**Background**

We are a start-up selling a hobby gantry router as a kit. Users cut wood and board in garages and small workshops. The frame, guides and controls exist; what we lack is a lead screw axis that pushes the carriage along its guides. It is sold without a motor, and we want the first units in users' hands soon. The kit is middle-priced: cost matters, but a sloppy axis would spoil it.

**Goals**

- Travel 820 mm, with 210 N of thrust either way, moving a 10 kg carriage at up to 1,200 mm/min.
- One full motor step moves the carriage 0.025 mm or less.
- Lost motion of 0.2 mm at most when new.
- With the power off, a push on the carriage doesn't move it.
- Solid end stops, at least 4 mm beyond the working travel at each end.
- No oiling, since oil holds wood dust.
- Users can replace what wears with hand tools, without disturbing the motor end.

**Constraints**

- About 20 units a year.
- Motor: NEMA 23 stepper, 1.4 N m, 200 steps a turn; flange 57 mm square, screws on a 47.14 mm square, spigot 38.1 mm, shaft 6.35 mm and about 21 mm long. Its clamp coupling is up to 25 mm in diameter and 30 mm long.
- The guides carry all weight and keep the carriage from turning.
- The axis bolts to a flat aluminium frame plate. The carriage is a flat plate that passes over the whole axis. We drill both to suit.
- At most 1,100 mm long, 70 mm wide and 70 mm high; at most 2.5 kg without motor, as one axis rides on the gantry.
- Wood dust, damp air, 5 to 40 °C.
- The maker is a general machine shop with lathes, mills, grinding, sheet metal work, welding and printing, and outside suppliers for castings, mouldings, coatings and standard parts.

**Design reasoning**

**What the carriage asks of the screw**

The guides carry the weight and stop the carriage turning, so this unit only pushes and pulls: 210 N either way over 820 mm. The step limit and the demand to stay put without power settle the thread first.

A ball screw turns easily, but it turns just as easily when the carriage is pushed, and it wants grease. It also costs more. A two-start trapezoidal thread of 8 mm lead would halve the speed of turning, but a step would then be 8/200 = 0.04 mm. A single start of 4 mm gives 0.02 mm, and 1,200 mm/min needs only 300 rpm. On a pitch diameter of 14 its lead angle is 5.2°, and it holds as long as friction stays above about 0.09. I expect about 0.17 for dry oil-filled nylon on steel.

That friction makes the thread about one third efficient. The torque at full thrust is 210 × 0.004 / (2π × 0.33) = 0.4 N m, against 1.4 N m rated. A stepper loses torque with speed, so I want that margin.

The diameter is 16. The screw spans 899 mm between the centres of the rear fixed bearing and the far bearing. With pinned ends and the 11.5 mm root it buckles at π² × 210,000 × 859 / 899² = 2.2 kN, ten times the thrust. Taking the root for stiffness and the pitch diameter for mass, it whirls at about 1,400 rpm. Tr 12 x 3 would also carry the load, but its 8.5 mm root lies inside a 10 mm bearing journal, so the thread's run-out would cut into the journal and its shoulder.

I use C45 bar. The thread is cut and the bar straightened first; then both ends are turned true to the thread.

**A nut that swells**

Bronze wants oil, so the nut is oil-filled PA6. Four turns give π × 14 × 2 × 4 = 352 mm² of flank, or about 0.6 MPa at 210 N. At 300 rpm the flank slides at 0.22 m/s, so pv is 0.13 MPa m/s. I take about 0.2 as the limit for this grade.

The trouble is damp. Moist air and 25 K of warming swell nylon by an estimated 0.8 %. Over 16 mm of thread that takes 0.13 mm along the axis, and the growing diameter gives back 0.03. The play is 0.12 mm, so about 0.02 is left. A thread over the nut's full 24 mm would take 0.19 and bind. So only 16 mm is threaded, and the other 8 is bored clear at 17 mm.

The nut must not fight the guides either. It has 0.5 mm of room a side in its aluminium holder and is tightened where the screw puts it. A flat on its flange sits under a ledge that keeps it from turning.

**Holding the screw along its axis**

A stepper's bearings aren't made for 210 N of thrust, so the screw needs its own. Fixing both ends would be stiff, but an aluminium frame and a steel screw differ by 11 × 10⁻⁶ × 900 × 20 = 0.2 mm over 20 K. A shift of 0.06 mm already loads one of these bearings to about 100 N. So the motor end is fixed and the far end floats.

One deep-groove bearing at the fixed end would add its own axial play to the nut's. I use two sealed 6000 bearings, preloaded against each other. A 4 mm ring separates the outer rings; an inner spacer of 3.88 mm separates the inner ones. The 0.12 mm difference sets about 100 N. Bearings vary, so the spacer is ground to each pair, within 0.005 mm. That is hand work, bearable at 20 a year. Preload may reach an estimated 150 N; with 210 N of thrust that makes 360 N, below the 490 N (a quarter of the static rating) that I allow.

An M8 x 1 locknut at 8 N m pulls three spacers and both inner rings solid against the screw's shoulder. Thrust towards the motor goes into a shoulder in the housing. Thrust the other way goes into a bearing cover with four M4 screws, 53 N each. The cover stands 0.5 mm off the housing, so its screws really do clamp the outer rings.

**One block between motor and bearings**

A plate on standoffs could carry the motor, with a separate bearing block, but then two pieces must be aligned. I put motor face, coupling space and bearing seat into one block, 60 mm square and 72 long. The square covers the 57 mm flange, and the axis stands 30 mm above the frame, which clears the motor's body.

The coupling bore is 30 mm, 2.5 clear all round. A 24 by 30 window in the top lets a straight key reach both clamp screws. The locknut seats level with the bore's floor, so a socket takes its whole hexagon.

Side flanges for M6 screws would break the 70 mm width, so the feet are tapped from below. Two dowels in each foot, and two in the holder, bring everything back to its place.

Housings, cover and holder are 7075 aluminium, milled or turned from stock; at this volume a casting pattern wouldn't pay. The drive housing holds about 0.2 dm³ of metal. In steel it alone would add 1 kg and break the mass limit. The four spacers are turned from free-cutting steel.

**Length and stops**

The holder meets the bearing cover at one end, and the nut's nose meets the far housing at the other. Between those faces lie 876.4 mm. Holder and nut together take 46, which leaves 830.4: the travel plus 5.2 at each end. The holder's top stands 32 mm above the axis, so a carriage plate passes 2 mm over the drive housing.

Bearings, locknut, circlip, pin and screws are bought. The unit has no cables; motor lead and limit switches stay on the router.

**Putting it together, and changing the nut**

The cover's pin, front bearing, ring, inner spacer and rear bearing go into the drive housing from behind, then the cover. The screw, with its shoulder spacer on, passes through from the rear; the last spacer and the locknut follow from the motor side. A 5 mm key in the screw's far end holds it while the nut is tightened. Holder and nylon nut are wound on from the far end, then come the far housing, its bearing and the circlip. On the router, the carriage runs to the drive end, the nut's four screws are slackened so that it finds its line, and they are locked again at 0.5 N m.

For a new nut, the user removes the circlip, unbolts the far housing, draws its dowels and slides it off. With its four screws out, the nut winds off the far end, and the fixed bearings and motor stay as they are.

**Against the brief**

- Travel: met, 820 mm.
- Thrust and speed: 0.4 N m needed of 1.4 rated; not shown at full speed until the motor's torque at 300 rpm is tested with your driver.
- Step: met, 0.02 mm.
- Lost motion: 0.12 mm by design; to be measured on each unit.
- Holding without power: to be tested, also under vibration.
- Stops: met for distance, 5.2 mm beyond the travel at each end; not met against a stalled motor, as shown below.
- Size: met, 973 by 60 by 62 mm.
- Mass: met by estimate, 2.0 to 2.2 kg.
- No oiling: met. Nut wear in dust, on an uncovered screw: to be tested.
- Damp and heat: to be tested for the nut, since only 0.02 mm of play is left; not met by the screw, since its bare steel can rust. As the screw may not be oiled, it must be of stainless steel instead of C45; that costs more, and the nut's friction and wear on it have to be tested.
- Nut change: to be tested. The far housing's dowel holes are blind, so its dowels must be pulled out downwards, through open holes in the frame plate, and need an end to grip.
- Motor: not met for centring, because the recess is 40 mm and the spigot 38.1. Your motor has no ring to fill the gap, so the recess must be bored to fit the 38.1 mm spigot.
- Price and delivery: not costed and not dated; before release, both have to be worked out from the shop's hours and quotes for the bought parts, with the changes below.

Two more weak points remain. Nothing takes up wear, so a worn nut is replaced. And a motor stalled against a stop pushes with 2π × 1.4 × 0.33 / 0.004, about 730 N, or 1,100 N if friction is so low that the thread only just holds and is half efficient. Either is more than I allow the bearings. The limit switches must act first, but the stops are there for the day they fail. So the fixed bearings must be a sealed angular-contact pair, good for 1,100 + 150 = 1,250 N with the preload; it has to be chosen, and may cost more and need larger seats.

The model that follows still has the 40 mm recess, the C45 screw and the 6000 bearings. Please don't release the axis for sale until all three are changed.

design.py (build123d, millimetres) builds the pieces and their assembly, and ends with product, the parts list, where each made piece names the folder of its shop programs. Its other words: bodies: what moves as one, the first standing still; joins: how the copies of a body hold; joints: a tree, each at 0 in the pose drawn; flexible: thin and springy; stops: copies that meet at the end of a range; couples: gears, screws, belts and cables; order: each copy with the way it comes from, and how far; show: about six seconds of the product at work; stands: false if it is held, hung or bolted down; mounted: what a wall, door or bench holds; part_of: the larger machine; yearly: how many are made in a year; spec: the ratings, loads, sizes and flows of such a product; lead: screwed in along its way; tools: tool points with their payload.

FILE: design.py
"""Lead screw axis of a hobby gantry router: Tr 16 x 4, 820 travel, sold without motor and guides.

The motor face is y = 0 and the screw runs along +y. Housings and holder are built as they stand,
round pieces along their own z; each made piece has its origin on the screw's axis, at the end nearest the motor.
"""

import math

from build123d import *


# Duty
TRAVEL = 820
THRUST = 210  # N
MOTOR_TORQUE = 1.4  # N m, the router's NEMA 23 stepper
CARRIAGE_KG = 10  # rides on the router's guides

# Edges, fits and holes
EDGE = 0.3  # broken edge
LEAD_IN = 0.5  # chamfer of seats, dowel holes and shaft ends
PILOT_PLAY = 0.05  # on the diameter, off the inner piece
DRILL_POINT = 118
COARSE_PITCH = {4: 0.7, 5: 0.8, 6: 1}
TAP_SINK = 0.5  # a tapped mouth is countersunk this much a side
TAP_ROOM = 3.5  # drilled beyond the thread
M4_CLEAR = 4.5
DOWEL_D, DOWEL_DEPTH = 5, 8  # H7, for the router's dowels ISO 8734, two in each face that it bolts to
DOWEL_DRILL, REAM_ROOM = 4.8, 1

# Thread Tr 16 x 4, DIN 103, single start, right hand
THREAD_D = 16  # the shop has no rolled bar: the bar is threaded and straightened first, and its ends are turned true to the thread
LEAD = 4
THREAD_ANGLE = 30
CREST_GAP = 0.25
BACKLASH = 0.12  # along the axis, off the screw's flanks
THREAD_LENGTH = 880
THREAD_CHAMFER = 1
PITCH_D = THREAD_D - LEAD / 2
ROOT_D = THREAD_D - LEAD - 2 * CREST_GAP
NUT_BORE = THREAD_D - LEAD
NUT_ROOT_D = THREAD_D + 2 * CREST_GAP

# Ball bearing 6000-2RS, two fixed and one floating
BEARING_BORE = 10
BEARING_D = 26  # both seats are H7
BEARING_WIDTH = 8
BEARING_INNER_D = 15.1
BEARING_SEAL_D = 22.5  # shoulders stay outside this, on the outer ring
SEAL_RELIEF = 1
BEARING_SEAL_GAP = 0.1
PRELOAD_SHIFT = 0.06  # of each fixed inner ring in its outer ring, under the pair's preload of 100 N

# Drive housing
FACE = 60
AXIS_HEIGHT = FACE / 2
CORNER_R = 1
HOUSING_LENGTH = 72
MOTOR_SQUARE = 47.14  # NEMA 23
MOTOR_TAP = 4
MOTOR_TAP_DEPTH = 12
RECESS_D, RECESS_DEPTH = 40, 2.5  # H8, true to the bearings; a NEMA 23 motor is centred in it by a ring of 40 on its spigot of 38.1, fitted with the motor
COUPLING_BORE, COUPLING_DEPTH = 30, 45  # the locknut seats level with this floor, so a socket takes its whole hexagon
WEB_HOLE = 17.5
SEAT_Y = 50  # shoulder of the fixed bearings
WINDOW_WIDTH, WINDOW_LENGTH, WINDOW_R = 24, 30, 5  # a straight key reaches both clamp screws of a 25 x 30 coupling, 9 to either side of the axis
WINDOW_Y, WINDOW_DEPTH = 20, 21.5
FOOT_TAP, FOOT_TAP_DEPTH = 6, 12
FOOT_SPAN = 44
FOOT_Y = (24, 60)  # the dowels stand midway

# Spacers
RING_WIDTH = 4
SPACER_D = 14.5  # bears on an inner ring only
SPACER_BORE = 10.1
SHOULDER_SPACER_LENGTH = 11
LOCK_SPACER_LENGTH = 5
LOCK_SPACER_RIM_D, LOCK_SPACER_RIM = 16.5, 4  # leaves dust only a narrow gap in the web's hole
# The inner spacer sets the preload. It is ground to its pair, within 0.005: to the gap between the inner rings under a weight of 100 N, with the spacer ring in place.
INNER_SPACER_LENGTH = RING_WIDTH - 2 * PRELOAD_SHIFT
INNER_SPACER_RIM_D, INNER_SPACER_HUB = 22, 1  # the spacer ring centres this rim until the screw is through

# Bearing cover
COVER_D, COVER_THICK = 52, 8
COVER_GAP = 0.5  # the screws pull on the outer rings, even with both bearings at their narrowest
COVER_BORE = 15.5
COVER_PCD = 38
COVER_SCREW, COVER_SCREW_LENGTH, COVER_TAP_DEPTH = 4, 12, 10
COVER_SINK_D, COVER_SINK_DEPTH = 8, 4.4
PIN_D, PIN_LENGTH, PIN_DEPTH = 3, 10, 6  # spring pin ISO 8752, 3.3 to 3.5 across when free; clocks the cover
PIN_WALL, PIN_TAPER, PIN_SLOT = 0.6, 0.6, 0.36
PIN_CLEAR = 3.7

# Ends of the screw
SCREW_SHOULDER = 58  # from the stub's end
STUB_D, STUB_CHAMFER = 6.35, 0.4  # for a clamp coupling of 1/4 inch bore
STUB_LENGTH = 11
LOCK_D, LOCK_PITCH, LOCK_CHAMFER = 8, 1, 0.8
LOCK_RELIEF_D, LOCK_RELIEF = 6.6, 2
LOCKNUT_AF, LOCKNUT_HEX, LOCKNUT_HEIGHT = 13, 6.8, 9.2  # ISO 10512; at 8 N m it clamps three spacers and both inner rings solid against the shoulder
LOCKNUT_BLANK_D, LOCKNUT_CHAMFER = 15.4, 1.3
LOCKNUT_CROWN_D, LOCKNUT_CROWN_R = 12.2, 0.9
LOCKNUT_MOUTH_D, LOCKNUT_MOUTH = 9, 0.6
LOCKNUT_CLOCK = 14
JOURNAL_D = BEARING_BORE - 0.01  # g6 at both ends: the bearings slide on by hand
FAR_JOURNAL = 12  # shoulder and circlip hold the far bearing, which carries only the screw's weight and comes off for a new nut
KEY_AF, KEY_DEPTH = 5.05, 6  # a 5 mm hexagon key in the far end holds the screw while the locknut is tightened
KEY_PILOT, KEY_PILOT_DEPTH = 5.2, 8
CENTRE_D, CENTRE_ANGLE = 7, 60  # the socket's mouth takes the tailstock
CLIP_GROOVE_D, CLIP_GROOVE, CLIP_THICK = 9.6, 1.1, 1  # DIN 471 10 x 1
UNDERCUT_D, UNDERCUT = CLIP_GROOVE_D, CLIP_GROOVE  # lets the far bearing seat on its shoulder
CLIP_BACK, CLIP_LUG, CLIP_LUG_WIDTH, CLIP_GAP, CLIP_HOLE = 1.8, 3.3, 3, 2.4, 1.5

# Nylon nut
NUT_D, NUT_BODY = 30, 14
NUT_FLOAT = 0.5  # a side, in the holder's bore, under its ledge and round the screws: on the router the nut finds the screw's line before it is tightened
NUT_THREAD = 4 * LEAD  # bears 0.6 MPa; damp air and 25 K swell nylon by 0.8 %, which on so short a thread takes 0.1 of the backlash
NUT_RELIEF_D = 17
FLANGE_D, FLANGE_THICK, FLANGE_FLATS = 50, 7, 40
NOSE_D, NOSE_LENGTH = 26, 3  # stands proud of the screw heads, as the far stop
NUT_LENGTH = NUT_BODY + FLANGE_THICK + NOSE_LENGTH
NUT_RELIEF = NUT_LENGTH - NUT_THREAD
NUT_PCD = 39
NUT_SCREW, NUT_SCREW_LENGTH, NUT_TAP_DEPTH = 4, 16, 11
NUT_SCREW_HOLE = NUT_SCREW + 2 * NUT_FLOAT
NUT_TURNS = 56  # from the screw's shoulder to where the nut stands

# Nut holder
HOLDER_WIDTH, HOLDER_LENGTH = 50, 40
HOLDER_TOP, HOLDER_BOTTOM = 32, 25  # from the axis; a carriage plate clears both housings
HOLDER_CORNER = 6
LEDGE = 4  # overhangs the nut's flat and clocks it
CARRIAGE_TAP, CARRIAGE_TAP_DEPTH = 5, 10
CARRIAGE_HOLES = (38, 20)  # the dowels stand midway

# Far housing
FAR_LENGTH = 16
FAR_TOP, FAR_CORNER = 22, 10
LIP, LIP_BORE = 3, 20
FLOAT = 1  # between the lip and the bearing
FAR_DOWEL_SPAN = 20

# Places along the axis
RING_Y = SEAT_Y + BEARING_WIDTH
REAR_BEARING_Y = RING_Y + RING_WIDTH
COVER_Y = REAR_BEARING_Y + BEARING_WIDTH
SPIGOT = HOUSING_LENGTH + COVER_GAP - COVER_Y
COVER_BACK_Y = COVER_Y + SPIGOT + COVER_THICK
FRONT_INNER_Y = SEAT_Y + PRELOAD_SHIFT
LOCKNUT_Y = FRONT_INNER_Y - LOCK_SPACER_LENGTH
INNER_SPACER_Y = FRONT_INNER_Y + BEARING_WIDTH
REAR_INNER_Y = INNER_SPACER_Y + INNER_SPACER_LENGTH
SHOULDER_SPACER_Y = REAR_INNER_Y + BEARING_WIDTH
SHOULDER_Y = SHOULDER_SPACER_Y + SHOULDER_SPACER_LENGTH
STUB_Y = SHOULDER_Y - SCREW_SHOULDER
FAR_BEARING_Y = SHOULDER_Y + THREAD_LENGTH
FAR_Y = FAR_BEARING_Y - FLOAT - LIP
NUT_Y = SHOULDER_Y + NUT_TURNS * LEAD
HOLDER_SEAT = HOLDER_LENGTH - LEDGE
HOLDER_Y = NUT_Y + NUT_BODY - HOLDER_SEAT
FEED_BACK, FEED_ON = COVER_BACK_Y - HOLDER_Y, FAR_Y - NUT_Y - NUT_LENGTH  # from stop to stop
OVERRUN = (FEED_ON - FEED_BACK - TRAVEL) / 2  # beyond the working travel, at each end

# The screw in its own coordinates, from the stub's end
SCREW_JOURNAL = SCREW_SHOULDER - SHOULDER_SPACER_LENGTH - 2 * BEARING_WIDTH - RING_WIDTH - LOCK_SPACER_LENGTH / 2
SCREW_RELIEF = SCREW_JOURNAL - LOCK_RELIEF
SCREW_FAR_SHOULDER = SCREW_SHOULDER + THREAD_LENGTH
SCREW_GROOVE = SCREW_FAR_SHOULDER + BEARING_WIDTH
SCREW_LENGTH = SCREW_FAR_SHOULDER + FAR_JOURNAL

UPRIGHT = (Align.CENTER, Align.CENTER, Align.MIN)


def rectangle_holes(across, along):
    return [(i * across / 2, j * along / 2) for i, j in ((1, 1), (-1, 1), (-1, -1), (1, -1))]


def circle_holes(pcd):
    """Four places on a bolt circle, at 45 degrees."""
    return rectangle_holes(pcd * math.cos(math.radians(45)), pcd * math.sin(math.radians(45)))


MOTOR_HOLES = rectangle_holes(MOTOR_SQUARE, MOTOR_SQUARE)
COVER_HOLES = circle_holes(COVER_PCD)
NUT_HOLES = circle_holes(NUT_PCD)
FOOT_X = (-FOOT_SPAN / 2, FOOT_SPAN / 2)
FOOT_DOWEL_Y = sum(FOOT_Y) / 2
FAR_DOWEL_X = (-FAR_DOWEL_SPAN / 2, FAR_DOWEL_SPAN / 2)
CARRIAGE_DOWELS = [(-CARRIAGE_HOLES[0] / 2, 0), (CARRIAGE_HOLES[0] / 2, 0)]


def point_length(d):
    return d / 2 / math.tan(math.radians(DRILL_POINT / 2))


def tap_drill(size):
    return size - COARSE_PITCH[size]


def front(y):
    """A plane across the axis that looks toward the motor."""
    return Plane((0, y, 0), x_dir=(1, 0, 0), z_dir=(0, -1, 0))


def back(y):
    """A plane across the axis that looks away from the motor."""
    return Plane((0, y, 0), x_dir=(-1, 0, 0), z_dir=(0, 1, 0))


UNDERSIDE = Plane((0, 0, -AXIS_HEIGHT), x_dir=(-1, 0, 0), z_dir=(0, 0, -1))


def rims(part, d, axis=Axis.Z):
    """The circular edges of that diameter, in order along the axis."""
    return part.edges().filter_by(GeomType.CIRCLE).filter_by(lambda e: abs(2 * e.radius - d) < 1e-4).sort_by(axis)


def drilled_hole(d, depth, mouth_d, mouth_angle=90):
    """A blind hole under z = 0, with its countersink and the drill's point."""
    sink = (mouth_d - d) / 2 / math.tan(math.radians(mouth_angle / 2))
    with BuildPart() as hole:
        with BuildSketch(Plane.XZ):
            Polygon((0, 0), (0, -depth - point_length(d)), (d / 2, -depth), (d / 2, -sink), (mouth_d / 2, 0), align=None)
        revolve(axis=Axis.Z)
    return hole.part


def tapped_hole(size, depth):
    core = drilled_hole(tap_drill(size), depth + TAP_ROOM, size + 2 * TAP_SINK)
    with BuildPart() as hole:
        add(core)
        Cylinder(size / 2, depth, align=(Align.CENTER, Align.CENTER, Align.MAX))
    return hole.part


def reamed_hole():
    core = drilled_hole(DOWEL_DRILL, DOWEL_DEPTH + REAM_ROOM, DOWEL_D + 2 * LEAD_IN)
    with BuildPart() as hole:
        add(core)
        Cylinder(DOWEL_D / 2, DOWEL_DEPTH, align=(Align.CENTER, Align.CENTER, Align.MAX))
    return hole.part


def thread_groove(root_d, open_d, width):
    """One turn of a trapezoidal groove that is so wide at the pitch diameter."""
    def half(d):
        outward = (d - PITCH_D) * math.copysign(1, open_d - root_d)
        return (width + outward * math.tan(math.radians(THREAD_ANGLE / 2))) / 2

    with BuildPart() as groove:
        with BuildLine() as path:
            Helix(LEAD, LEAD, PITCH_D / 2)
        with BuildSketch(Plane.XZ):
            Polygon((root_d / 2, -half(root_d)), (open_d / 2, -half(open_d)), (open_d / 2, half(open_d)), (root_d / 2, half(root_d)), align=None)
        sweep(path=path.line, is_frenet=True)
    return groove.part


def make_drive_housing():
    motor_hole = tapped_hole(MOTOR_TAP, MOTOR_TAP_DEPTH)
    cover_hole = tapped_hole(COVER_SCREW, COVER_TAP_DEPTH)
    foot_hole = tapped_hole(FOOT_TAP, FOOT_TAP_DEPTH)
    pin_hole = drilled_hole(PIN_D, PIN_DEPTH, PIN_D + 2 * EDGE)
    dowel_hole = reamed_hole()
    seat_depth = HOUSING_LENGTH - SEAT_Y
    with BuildPart() as housing:
        with BuildSketch(back(0)):
            RectangleRounded(FACE, FACE, CORNER_R)
        extrude(amount=HOUSING_LENGTH)
        chamfer(housing.faces().filter_by(Axis.Y).edges(), EDGE)
        with Locations(front(0)):
            CounterBoreHole(COUPLING_BORE / 2, RECESS_D / 2, RECESS_DEPTH, COUPLING_DEPTH)
            Hole(WEB_HOLE / 2)
        with Locations(back(HOUSING_LENGTH)):
            CounterBoreHole(BEARING_SEAL_D / 2, BEARING_D / 2, seat_depth, seat_depth + SEAL_RELIEF)
        chamfer(rims(housing, RECESS_D, Axis.Y)[0], EDGE)
        chamfer([rims(housing, BEARING_D, Axis.Y)[-1], rims(housing, WEB_HOLE, Axis.Y)[-1]], LEAD_IN)
        with BuildSketch(Plane.XY.offset(FACE / 2)):
            with Locations((0, WINDOW_Y)):
                RectangleRounded(WINDOW_WIDTH, WINDOW_LENGTH, WINDOW_R)
        extrude(amount=-WINDOW_DEPTH, mode=Mode.SUBTRACT)
        chamfer(housing.faces().sort_by(Axis.Z)[-1].inner_wires()[0].edges(), LEAD_IN)
        with Locations(front(0)), Locations(*MOTOR_HOLES):
            add(motor_hole, mode=Mode.SUBTRACT)
        with Locations(back(HOUSING_LENGTH)):
            with Locations(*COVER_HOLES):
                add(cover_hole, mode=Mode.SUBTRACT)
            with Locations((0, COVER_PCD / 2)):
                add(pin_hole, mode=Mode.SUBTRACT)
        with Locations(UNDERSIDE):
            with Locations(*[(x, y) for x in FOOT_X for y in FOOT_Y]):
                add(foot_hole, mode=Mode.SUBTRACT)
            with Locations(*[(x, FOOT_DOWEL_Y) for x in FOOT_X]):
                add(dowel_hole, mode=Mode.SUBTRACT)
    return housing.part


def make_bearing_cover():
    spigot_d = BEARING_D - PILOT_PLAY
    with BuildPart() as cover:
        Cylinder(spigot_d / 2, SPIGOT, align=UPRIGHT)
        with Locations((0, 0, SPIGOT)):
            Cylinder(COVER_D / 2, COVER_THICK, align=UPRIGHT)
        Cylinder(BEARING_SEAL_D / 2, SEAL_RELIEF, align=UPRIGHT, mode=Mode.SUBTRACT)
        Hole(COVER_BORE / 2)
        chamfer(rims(cover, spigot_d)[0], EDGE)
        chamfer(rims(cover, COVER_D) + rims(cover, COVER_BORE), LEAD_IN)
        with Locations((0, 0, SPIGOT + COVER_THICK)):
            with Locations(*COVER_HOLES):
                CounterBoreHole(M4_CLEAR / 2, COVER_SINK_D / 2, COVER_SINK_DEPTH)
            with Locations((0, -COVER_PCD / 2)):
                Hole(PIN_CLEAR / 2)
    return cover.part


def sleeve(d, bore, length):
    with BuildPart() as part:
        Cylinder(d / 2, length, align=UPRIGHT)
        Hole(bore / 2)
        chamfer(part.edges().filter_by(GeomType.CIRCLE), EDGE)
    return part.part


def make_spacer_ring():
    return sleeve(BEARING_D - PILOT_PLAY, BEARING_SEAL_D, RING_WIDTH)


def make_inner_spacer():
    with BuildPart() as spacer:
        Cylinder(SPACER_D / 2, INNER_SPACER_LENGTH, align=UPRIGHT)
        with Locations((0, 0, INNER_SPACER_HUB)):
            Cylinder(INNER_SPACER_RIM_D / 2, INNER_SPACER_LENGTH - 2 * INNER_SPACER_HUB, align=UPRIGHT)
        Hole(SPACER_BORE / 2)
        chamfer([rims(spacer, SPACER_D)[0], rims(spacer, SPACER_D)[-1], *rims(spacer, INNER_SPACER_RIM_D), *rims(spacer, SPACER_BORE)], EDGE)
    return spacer.part


def make_shoulder_spacer():
    return sleeve(SPACER_D, SPACER_BORE, SHOULDER_SPACER_LENGTH)


def make_locknut_spacer():
    with BuildPart() as spacer:
        Cylinder(LOCK_SPACER_RIM_D / 2, LOCK_SPACER_RIM, align=UPRIGHT)
        Cylinder(SPACER_D / 2, LOCK_SPACER_LENGTH, align=UPRIGHT)
        Hole(SPACER_BORE / 2)
        chamfer([rims(spacer, LOCK_SPACER_RIM_D)[0], rims(spacer, SPACER_D)[-1], *rims(spacer, SPACER_BORE)], EDGE)
    return spacer.part


def make_lead_screw():
    steps = [(STUB_D, 0, STUB_LENGTH), (LOCK_D, STUB_LENGTH, SCREW_RELIEF), (LOCK_RELIEF_D, SCREW_RELIEF, SCREW_JOURNAL),
             (JOURNAL_D, SCREW_JOURNAL, SCREW_SHOULDER), (THREAD_D, SCREW_SHOULDER, SCREW_FAR_SHOULDER),
             (UNDERCUT_D, SCREW_FAR_SHOULDER, SCREW_FAR_SHOULDER + UNDERCUT), (JOURNAL_D, SCREW_FAR_SHOULDER + UNDERCUT, SCREW_GROOVE),
             (CLIP_GROOVE_D, SCREW_GROOVE, SCREW_GROOVE + CLIP_GROOVE), (JOURNAL_D, SCREW_GROOVE + CLIP_GROOVE, SCREW_LENGTH)]
    groove = thread_groove(ROOT_D, THREAD_D + 1, LEAD / 2 + BACKLASH)
    pilot = drilled_hole(KEY_PILOT, KEY_PILOT_DEPTH, CENTRE_D, CENTRE_ANGLE)
    with BuildPart() as screw:
        with BuildSketch(Plane.XZ):
            for d, start, end in steps:
                with Locations((0, start)):
                    Rectangle(d / 2, end - start, align=Align.MIN)
        revolve(axis=Axis.Z)
        chamfer(rims(screw, STUB_D)[0], STUB_CHAMFER)
        chamfer(rims(screw, LOCK_D)[0], LOCK_CHAMFER)
        chamfer([rims(screw, JOURNAL_D)[0], rims(screw, JOURNAL_D)[-1]], LEAD_IN)
        chamfer(rims(screw, THREAD_D), THREAD_CHAMFER)
        with Locations((0, 0, SCREW_LENGTH)):
            add(pilot, mode=Mode.SUBTRACT)
        with BuildSketch(Plane.XY.offset(SCREW_LENGTH)):
            RegularPolygon(KEY_AF / 2, 6, major_radius=False)
        extrude(amount=-KEY_DEPTH, mode=Mode.SUBTRACT)
        with Locations(*[(0, 0, SCREW_SHOULDER + turn * LEAD) for turn in range(-1, THREAD_LENGTH // LEAD + 1)]):
            add(groove, mode=Mode.SUBTRACT)
    return screw.part


def make_nylon_nut():
    body_d = NUT_D - 2 * NUT_FLOAT
    groove = thread_groove(NUT_ROOT_D, NUT_BORE - 1, LEAD / 2)
    with BuildPart() as nut:
        Cylinder(body_d / 2, NUT_BODY, align=UPRIGHT)
        with Locations((0, 0, NUT_BODY)):
            Cylinder(FLANGE_D / 2, FLANGE_THICK, align=UPRIGHT)
        Cylinder(NOSE_D / 2, NUT_LENGTH, align=UPRIGHT)
        Hole(NUT_BORE / 2)
        Cylinder(NUT_RELIEF_D / 2, NUT_RELIEF, align=UPRIGHT, mode=Mode.SUBTRACT)
        chamfer([rims(nut, body_d)[0], *rims(nut, NUT_BORE)], THREAD_CHAMFER)
        chamfer([rims(nut, NUT_RELIEF_D)[0], rims(nut, NOSE_D)[-1], *rims(nut, FLANGE_D)], LEAD_IN)
        Box(2 * FLANGE_D, FLANGE_FLATS, NUT_LENGTH, align=UPRIGHT, mode=Mode.INTERSECT)
        with Locations(*NUT_HOLES):
            Hole(NUT_SCREW_HOLE / 2)
        with Locations(*[(0, 0, (turn + 0.5) * LEAD) for turn in range(NUT_RELIEF // LEAD - 1, NUT_LENGTH // LEAD + 1)]):
            add(groove, mode=Mode.SUBTRACT)
    return nut.part


def make_nut_holder():
    flange_hole = tapped_hole(NUT_SCREW, NUT_TAP_DEPTH)
    carriage_hole = tapped_hole(CARRIAGE_TAP, CARRIAGE_TAP_DEPTH)
    dowel_hole = reamed_hole()
    with BuildPart() as holder:
        with BuildSketch(back(0)) as outline:
            with Locations((0, (HOLDER_TOP - HOLDER_BOTTOM) / 2)):
                Rectangle(HOLDER_WIDTH, HOLDER_TOP + HOLDER_BOTTOM)
            chamfer(outline.vertices().group_by(Axis.Y)[0], HOLDER_CORNER)
        extrude(amount=HOLDER_LENGTH)
        chamfer(holder.faces().sort_by(Axis.Y)[0].edges(), EDGE)
        with BuildSketch(back(HOLDER_SEAT)):
            with Locations((0, FLANGE_FLATS / 2 + NUT_FLOAT)):
                Rectangle(HOLDER_WIDTH, HOLDER_TOP + HOLDER_BOTTOM, align=(Align.CENTER, Align.MAX))
        extrude(amount=LEDGE, mode=Mode.SUBTRACT)
        with Locations(front(0)):
            Hole(NUT_D / 2)
        chamfer(rims(holder, NUT_D, Axis.Y), LEAD_IN)
        with Locations(back(HOLDER_SEAT)), Locations(*NUT_HOLES):
            add(flange_hole, mode=Mode.SUBTRACT)
        with Locations((0, HOLDER_LENGTH / 2, HOLDER_TOP)):
            with Locations(*rectangle_holes(*CARRIAGE_HOLES)):
                add(carriage_hole, mode=Mode.SUBTRACT)
            with Locations(*CARRIAGE_DOWELS):
                add(dowel_hole, mode=Mode.SUBTRACT)
    return holder.part


def make_far_housing():
    foot_hole = tapped_hole(FOOT_TAP, FOOT_TAP_DEPTH)
    dowel_hole = reamed_hole()
    with BuildPart() as housing:
        with BuildSketch(back(0)) as outline:
            with Locations((0, (FAR_TOP - AXIS_HEIGHT) / 2)):
                Rectangle(FACE, FAR_TOP + AXIS_HEIGHT)
            chamfer(outline.vertices().group_by(Axis.Y)[-1], FAR_CORNER)
        extrude(amount=FAR_LENGTH)
        chamfer(housing.faces().filter_by(Axis.Y).edges(), EDGE)
        with Locations(back(FAR_LENGTH)):
            CounterBoreHole(LIP_BORE / 2, BEARING_D / 2, FAR_LENGTH - LIP)
        chamfer([rims(housing, BEARING_D, Axis.Y)[-1], rims(housing, LIP_BORE, Axis.Y)[0]], LEAD_IN)
        with Locations(UNDERSIDE):
            with Locations(*[(x, FAR_LENGTH / 2) for x in FOOT_X]):
                add(foot_hole, mode=Mode.SUBTRACT)
            with Locations(*[(x, FAR_LENGTH / 2) for x in FAR_DOWEL_X]):
                add(dowel_hole, mode=Mode.SUBTRACT)
    return housing.part


def make_inner_ring():
    with BuildPart() as ring:
        Cylinder(BEARING_INNER_D / 2, BEARING_WIDTH, align=UPRIGHT)
        Hole(BEARING_BORE / 2)
        chamfer(rims(ring, BEARING_BORE), EDGE)
    return ring.part


def make_outer_ring():
    """With its balls and both rubber seals."""
    with BuildPart() as ring:
        Cylinder(BEARING_D / 2, BEARING_WIDTH, align=UPRIGHT)
        Hole((BEARING_INNER_D + BEARING_SEAL_GAP) / 2)
        with Locations((0, 0, 0), (0, 0, BEARING_WIDTH)):
            Cylinder(BEARING_SEAL_D / 2, 2 * EDGE, mode=Mode.SUBTRACT)
        chamfer(rims(ring, BEARING_D), EDGE)
    return ring.part


def make_locknut():
    with BuildPart() as nut:
        Cylinder(LOCKNUT_BLANK_D / 2, LOCKNUT_HEX, align=UPRIGHT)
        chamfer(nut.edges().filter_by(GeomType.CIRCLE), LOCKNUT_CHAMFER)
        with BuildSketch():
            RegularPolygon(LOCKNUT_AF / 2, 6, major_radius=False)
        extrude(amount=LOCKNUT_HEX, mode=Mode.INTERSECT)
        Cylinder(LOCKNUT_CROWN_D / 2, LOCKNUT_HEIGHT, align=UPRIGHT)
        fillet(rims(nut, LOCKNUT_CROWN_D)[-1], LOCKNUT_CROWN_R)
        with Locations((0, 0, LOCKNUT_HEIGHT)):
            CounterBoreHole(LOCK_D / 2, LOCKNUT_MOUTH_D / 2, LOCKNUT_MOUTH)
    return nut.part


def make_circlip():
    inner = CLIP_GROOVE_D / 2
    across = (CLIP_GAP + CLIP_LUG_WIDTH) / 2
    down = math.sqrt((inner + CLIP_LUG - CLIP_HOLE) ** 2 - across**2)
    with BuildPart() as clip:
        with BuildSketch() as flat:
            with Locations((0, 0.2 * CLIP_BACK)):
                Circle(inner + 0.8 * CLIP_BACK)
            with Locations((-across, -0.6 * inner), (across, -0.6 * inner)):
                Rectangle(CLIP_LUG_WIDTH, inner + CLIP_LUG, align=(Align.CENTER, Align.MAX))
            Circle(inner + CLIP_LUG, mode=Mode.INTERSECT)
            Circle(inner, mode=Mode.SUBTRACT)
            Rectangle(CLIP_GAP, inner + 2 * CLIP_LUG, align=(Align.CENTER, Align.MAX), mode=Mode.SUBTRACT)
            fillet(flat.vertices(), 0.15 * CLIP_BACK)
            with Locations((-across, -down), (across, -down)):
                Circle(CLIP_HOLE / 2, mode=Mode.SUBTRACT)
        extrude(amount=CLIP_THICK)
    return clip.part


def make_spring_pin():
    with BuildPart() as pin:
        Cylinder(PIN_D / 2, PIN_LENGTH, align=UPRIGHT)
        chamfer(pin.edges().filter_by(GeomType.CIRCLE), PIN_TAPER, PIN_WALL / 2)
        Hole(PIN_D / 2 - PIN_WALL)
        Box(PIN_SLOT, PIN_D, PIN_LENGTH, align=(Align.CENTER, Align.MAX, Align.MIN), mode=Mode.SUBTRACT)
    return pin.part


def make_cover_screw():
    head_d, head, key = 7, 4, 3  # ISO 4762 M4
    with BuildPart() as screw:
        Cylinder(head_d / 2, head, align=UPRIGHT)
        Cylinder(COVER_SCREW / 2, COVER_SCREW_LENGTH, align=(Align.CENTER, Align.CENTER, Align.MAX))
        chamfer([rims(screw, head_d)[-1], rims(screw, COVER_SCREW)[0]], 0.4)
        with BuildSketch(Plane.XY.offset(head)):
            RegularPolygon(key / 2, 6, major_radius=False)
        extrude(amount=-2.2, mode=Mode.SUBTRACT)
    return screw.part


def make_flange_screw():
    collar_d, collar, dome_d, head, key = 9.4, 0.8, 7.2, 2.2, 2.5  # ISO 7380-2 M4: its collar spreads the load on nylon
    with BuildPart() as screw:
        with BuildSketch(Plane.XZ):
            with BuildLine():
                Polyline((dome_d / 2, collar), (collar_d / 2, collar), (collar_d / 2, 0), (0, 0), (0, head), (dome_d / 4, head))
                RadiusArc((dome_d / 4, head), (dome_d / 2, collar), dome_d / 2)
            make_face()
        revolve(axis=Axis.Z)
        Cylinder(NUT_SCREW / 2, NUT_SCREW_LENGTH, align=(Align.CENTER, Align.CENTER, Align.MAX))
        chamfer(rims(screw, NUT_SCREW)[0], 0.4)
        with BuildSketch(Plane.XY.offset(head)):
            RegularPolygon(key / 2, 6, major_radius=False)
        extrude(amount=-1.5, mode=Mode.SUBTRACT)
    return screw.part


def standing(y):
    return Location((0, y, AXIS_HEIGHT))


def lying(y, x=0, z=0):
    """A round piece with its z along the screw."""
    return Location((x, y, AXIS_HEIGHT + z), (-90, 0, 0))


if __name__ == "__main__":
    inner_ring, outer_ring = make_inner_ring(), make_outer_ring()
    cover_screw, flange_screw = make_cover_screw(), make_flange_screw()
    assembly = Compound(children=[
        standing(0) * make_drive_housing(),  # Drive housing-1
        standing(FAR_Y) * make_far_housing(),  # Far housing-1
        lying(COVER_Y) * make_bearing_cover(),  # Bearing cover-1
        lying(HOUSING_LENGTH - PIN_DEPTH, z=COVER_PCD / 2) * make_spring_pin(),  # Spring pin-1
        *[lying(COVER_BACK_Y - COVER_SINK_DEPTH, x, z) * cover_screw for x, z in COVER_HOLES],  # Cover screw
        *[lying(y) * outer_ring for y in (SEAT_Y, REAR_BEARING_Y, FAR_BEARING_Y)],  # Bearing outer ring
        *[lying(y) * inner_ring for y in (FRONT_INNER_Y, REAR_INNER_Y, FAR_BEARING_Y)],  # Bearing inner ring
        lying(RING_Y) * make_spacer_ring(),  # Spacer ring-1
        lying(INNER_SPACER_Y) * make_inner_spacer(),  # Inner spacer-1
        lying(STUB_Y) * make_lead_screw(),  # Lead screw-1
        lying(SHOULDER_SPACER_Y) * make_shoulder_spacer(),  # Shoulder spacer-1
        lying(LOCKNUT_Y) * make_locknut_spacer(),  # Locknut spacer-1
        Location((0, LOCKNUT_Y, AXIS_HEIGHT), (90, 0, LOCKNUT_CLOCK)) * make_locknut(),  # Locknut-1
        lying(FAR_BEARING_Y + BEARING_WIDTH) * make_circlip(),  # Circlip-1
        standing(HOLDER_Y) * make_nut_holder(),  # Nut holder-1
        lying(NUT_Y) * make_nylon_nut(),  # Nylon nut-1
        *[lying(NUT_Y + NUT_BODY + FLANGE_THICK, x, z) * flange_screw for x, z in NUT_HOLES],  # Flange screw
    ])

DURALUMIN = "aluminium 7075-T6"
TURNING_STEEL = "free-cutting steel 11SMnPb30"
MOTOR_SIDE, FAR_SIDE = [0, -1, 0], [0, 1, 0]
TURN = 360 / LEAD  # degrees of the screw to a millimetre of feed
COVER_SCREWS = [f"Cover screw-{n + 1}" for n in range(len(COVER_HOLES))]
FLANGE_SCREWS = [f"Flange screw-{n + 1}" for n in range(len(NUT_HOLES))]

# Motor, coupling, guides, limit switches and all wiring belong to the router: the axis has no drives or cables of its own.
product = {
    "name": f"Lead screw axis Tr {THREAD_D} x {LEAD}, {TRAVEL} travel, for a gantry router",
    "yearly": 20,
    "part_of": "gantry CNC router",
    "stands": False,
    "mounted": ["Drive housing-1", "Far housing-1"],
    "pieces": {
        "Drive housing": {"folder": "drive_housing", "material": DURALUMIN, "finish": "aluminium"},
        "Far housing": {"folder": "far_housing", "material": DURALUMIN, "finish": "aluminium"},
        "Bearing cover": {"folder": "bearing_cover", "material": DURALUMIN, "finish": "aluminium"},
        "Nut holder": {"folder": "nut_holder", "material": DURALUMIN, "finish": "aluminium"},
        "Lead screw": {"folder": "lead_screw", "material": "steel C45", "finish": "steel"},  # stress-relieved bar, threaded under a travelling steady
        "Nylon nut": {"folder": "nylon_nut", "material": "PA6", "finish": "#e6dfc6 plastic"},  # an oil-filled grade, conditioned in room air before it is cut
        "Spacer ring": {"folder": "spacer_ring", "material": TURNING_STEEL, "finish": "blackened steel"},
        "Inner spacer": {"folder": "inner_spacer", "material": TURNING_STEEL, "finish": "blackened steel"},
        "Shoulder spacer": {"folder": "shoulder_spacer", "material": TURNING_STEEL, "finish": "blackened steel"},
        "Locknut spacer": {"folder": "locknut_spacer", "material": TURNING_STEEL, "finish": "blackened steel"},
        "Bearing outer ring": {"bought": "BEARING 6000", "finish": "steel", "inside": "black rubber"},  # 6000-2RS, sealed on both sides
        "Bearing inner ring": {"bought": "BEARING 6000", "finish": "steel"},
        "Locknut": {"bought": f"nylon-insert hexagon nut M{LOCK_D} x {LOCK_PITCH}, ISO 10512, class 8", "material": "steel", "finish": "zinc steel",
                    "inside": "dark grey plastic", "grams": 5.5,
                    "threads": [{"male": False, "d": LOCK_D, "pitch": LOCK_PITCH, "from": [0, 0, 0], "to": [0, 0, LOCKNUT_HEX]}]},
        "Circlip": {"bought": "shaft circlip DIN 471 10 x 1, groove 9.6 x 1.1", "material": "spring steel", "finish": "blackened spring steel", "grams": 0.43},
        "Spring pin": {"bought": "slotted spring pin ISO 8752 3 x 10, heavy duty, 6.32 kN", "material": "spring steel", "finish": "oiled spring steel", "grams": 0.33, "flexible": True},
        # Cover screws take 1.5 N m, flange screws only 0.5 for the nylon's sake; all go in with thread-locker
        "Cover screw": {"bought": f"ISO4762 M{COVER_SCREW}x{COVER_SCREW_LENGTH}", "finish": "blackened steel"},
        "Flange screw": {"bought": f"flanged button head screw M{NUT_SCREW} x {NUT_SCREW_LENGTH}, ISO 7380-2", "material": "steel", "finish": "blackened steel", "grams": 2.2,
                         "threads": [{"male": True, "d": NUT_SCREW, "pitch": COARSE_PITCH[NUT_SCREW], "from": [0, 0, 0], "to": [0, 0, -NUT_SCREW_LENGTH]}]},
    },
    # Only the router's frame ties the two housings together, and the far outer ring slides along its seat
    "bodies": {
        "frame": ["Drive housing-1", "Far housing-1"],
        "screw": ["Lead screw-1", "Shoulder spacer-1", "Inner spacer-1", "Locknut spacer-1", "Locknut-1", "Circlip-1",
                  "Bearing inner ring-1", "Bearing inner ring-2", "Bearing inner ring-3"],
        "carriage": ["Nut holder-1", "Nylon nut-1", *FLANGE_SCREWS],
    },
    "joins": [
        ["Spring pin-1", "Drive housing-1", "press"],
        ["Circlip-1", "Lead screw-1", "snap"],
    ],
    "joints": [
        {"name": "Screw", "type": "hinge", "on": "frame", "moves": "screw", "at": [0, RING_Y + RING_WIDTH / 2, AXIS_HEIGHT], "axis": MOTOR_SIDE,
         "range": [FEED_BACK * TURN, FEED_ON * TURN]},
        # The carriage runs on the router's guides, which keep it from turning and aren't part of this unit
        {"name": "feed", "type": "slide", "on": "frame", "moves": "carriage", "at": [0, NUT_Y + NUT_LENGTH / 2, AXIS_HEIGHT], "axis": FAR_SIDE,
         "range": [FEED_BACK, FEED_ON]},
    ],
    "couples": [{"follows": "feed", "drive": "screw", "ratio": LEAD / 360, "between": ["Nylon nut-1", "Lead screw-1"]}],
    "stops": [
        {"joint": "feed", "at": FEED_BACK, "between": ["Nut holder-1", "Bearing cover-1"]},
        {"joint": "feed", "at": FEED_ON, "between": ["Nylon nut-1", "Far housing-1"]},
    ],
    # The payload is the mass that the nut pushes along; its weight rests on the router's guides
    "tools": [{"on": "Nut holder-1", "at": [0, HOLDER_Y + HOLDER_LENGTH / 2, AXIS_HEIGHT + HOLDER_TOP], "payload_kg": CARRIAGE_KG}],
    # The seat centres the spacer ring, and this the inner spacer, so the bearings go into the housing first and the screw through them.
    "order": [
        {"put": ["Drive housing-1"]},
        {"put": ["Spring pin-1"], "from": FAR_SIDE, "travel": 15},
        {"put": ["Bearing inner ring-1", "Bearing outer ring-1"], "from": FAR_SIDE, "travel": 30},
        {"put": ["Spacer ring-1"], "from": FAR_SIDE, "travel": 25},
        {"put": ["Inner spacer-1"], "from": FAR_SIDE, "travel": 25},
        {"put": ["Bearing inner ring-2", "Bearing outer ring-2"], "from": FAR_SIDE, "travel": 20},
        {"put": ["Bearing cover-1"], "from": FAR_SIDE, "travel": 15},
        {"put": COVER_SCREWS, "from": FAR_SIDE, "travel": 20},
        {"group": "screw", "steps": [
            {"put": ["Lead screw-1"]},
            {"put": ["Shoulder spacer-1"], "from": MOTOR_SIDE, "travel": 65},
        ]},
        {"put": ["@screw"], "from": FAR_SIDE, "travel": 65},
        {"put": ["Locknut spacer-1"], "from": MOTOR_SIDE, "travel": 55},
        {"put": ["Locknut-1"], "from": MOTOR_SIDE, "travel": 55},
        {"group": "carriage", "steps": [
            {"put": ["Nut holder-1"]},
            {"put": ["Nylon nut-1"], "from": FAR_SIDE, "travel": 45},
            {"put": FLANGE_SCREWS, "from": FAR_SIDE, "travel": 25},
        ]},
        {"put": ["@carriage"], "from": FAR_SIDE, "travel": FAR_Y + FAR_LENGTH + LEAD - HOLDER_Y, "lead": LEAD, "at": [0, NUT_Y, AXIS_HEIGHT]},
        {"put": ["Far housing-1"], "from": FAR_SIDE, "travel": 25},
        {"put": ["Bearing inner ring-3", "Bearing outer ring-3"], "from": FAR_SIDE, "travel": 20},
        {"put": ["Circlip-1"], "from": FAR_SIDE, "travel": 10},
    ],
    "show": [
        {"move": {"screw": 720}, "seconds": 1.2},
        {"move": {"screw": (FEED_ON - OVERRUN) * TURN}, "seconds": 2},
        {"move": {"screw": (FEED_BACK + OVERRUN) * TURN}, "seconds": 2.5},
        {"move": {"screw": 0}, "seconds": 0.8},
    ],
    "spec": {
        "size": [FACE, FAR_Y + FAR_LENGTH, AXIS_HEIGHT + HOLDER_TOP],
        "grams": 2000,
        "mates": [["Drive housing-1", "NEMA 23"]],
        "work": [{"drive": "screw", "by": "motor", "out": "feed", "travel": TRAVEL, "newtons": THRUST, "rated": MOTOR_TORQUE * 1000}],
        "loads": [{"on": "Nut holder-1", "newtons": THRUST, "way": FAR_SIDE}, {"on": "Nut holder-1", "newtons": THRUST, "way": MOTOR_SIDE},
                  {"joint": "screw", "newton_metres": MOTOR_TORQUE}],
    },
}
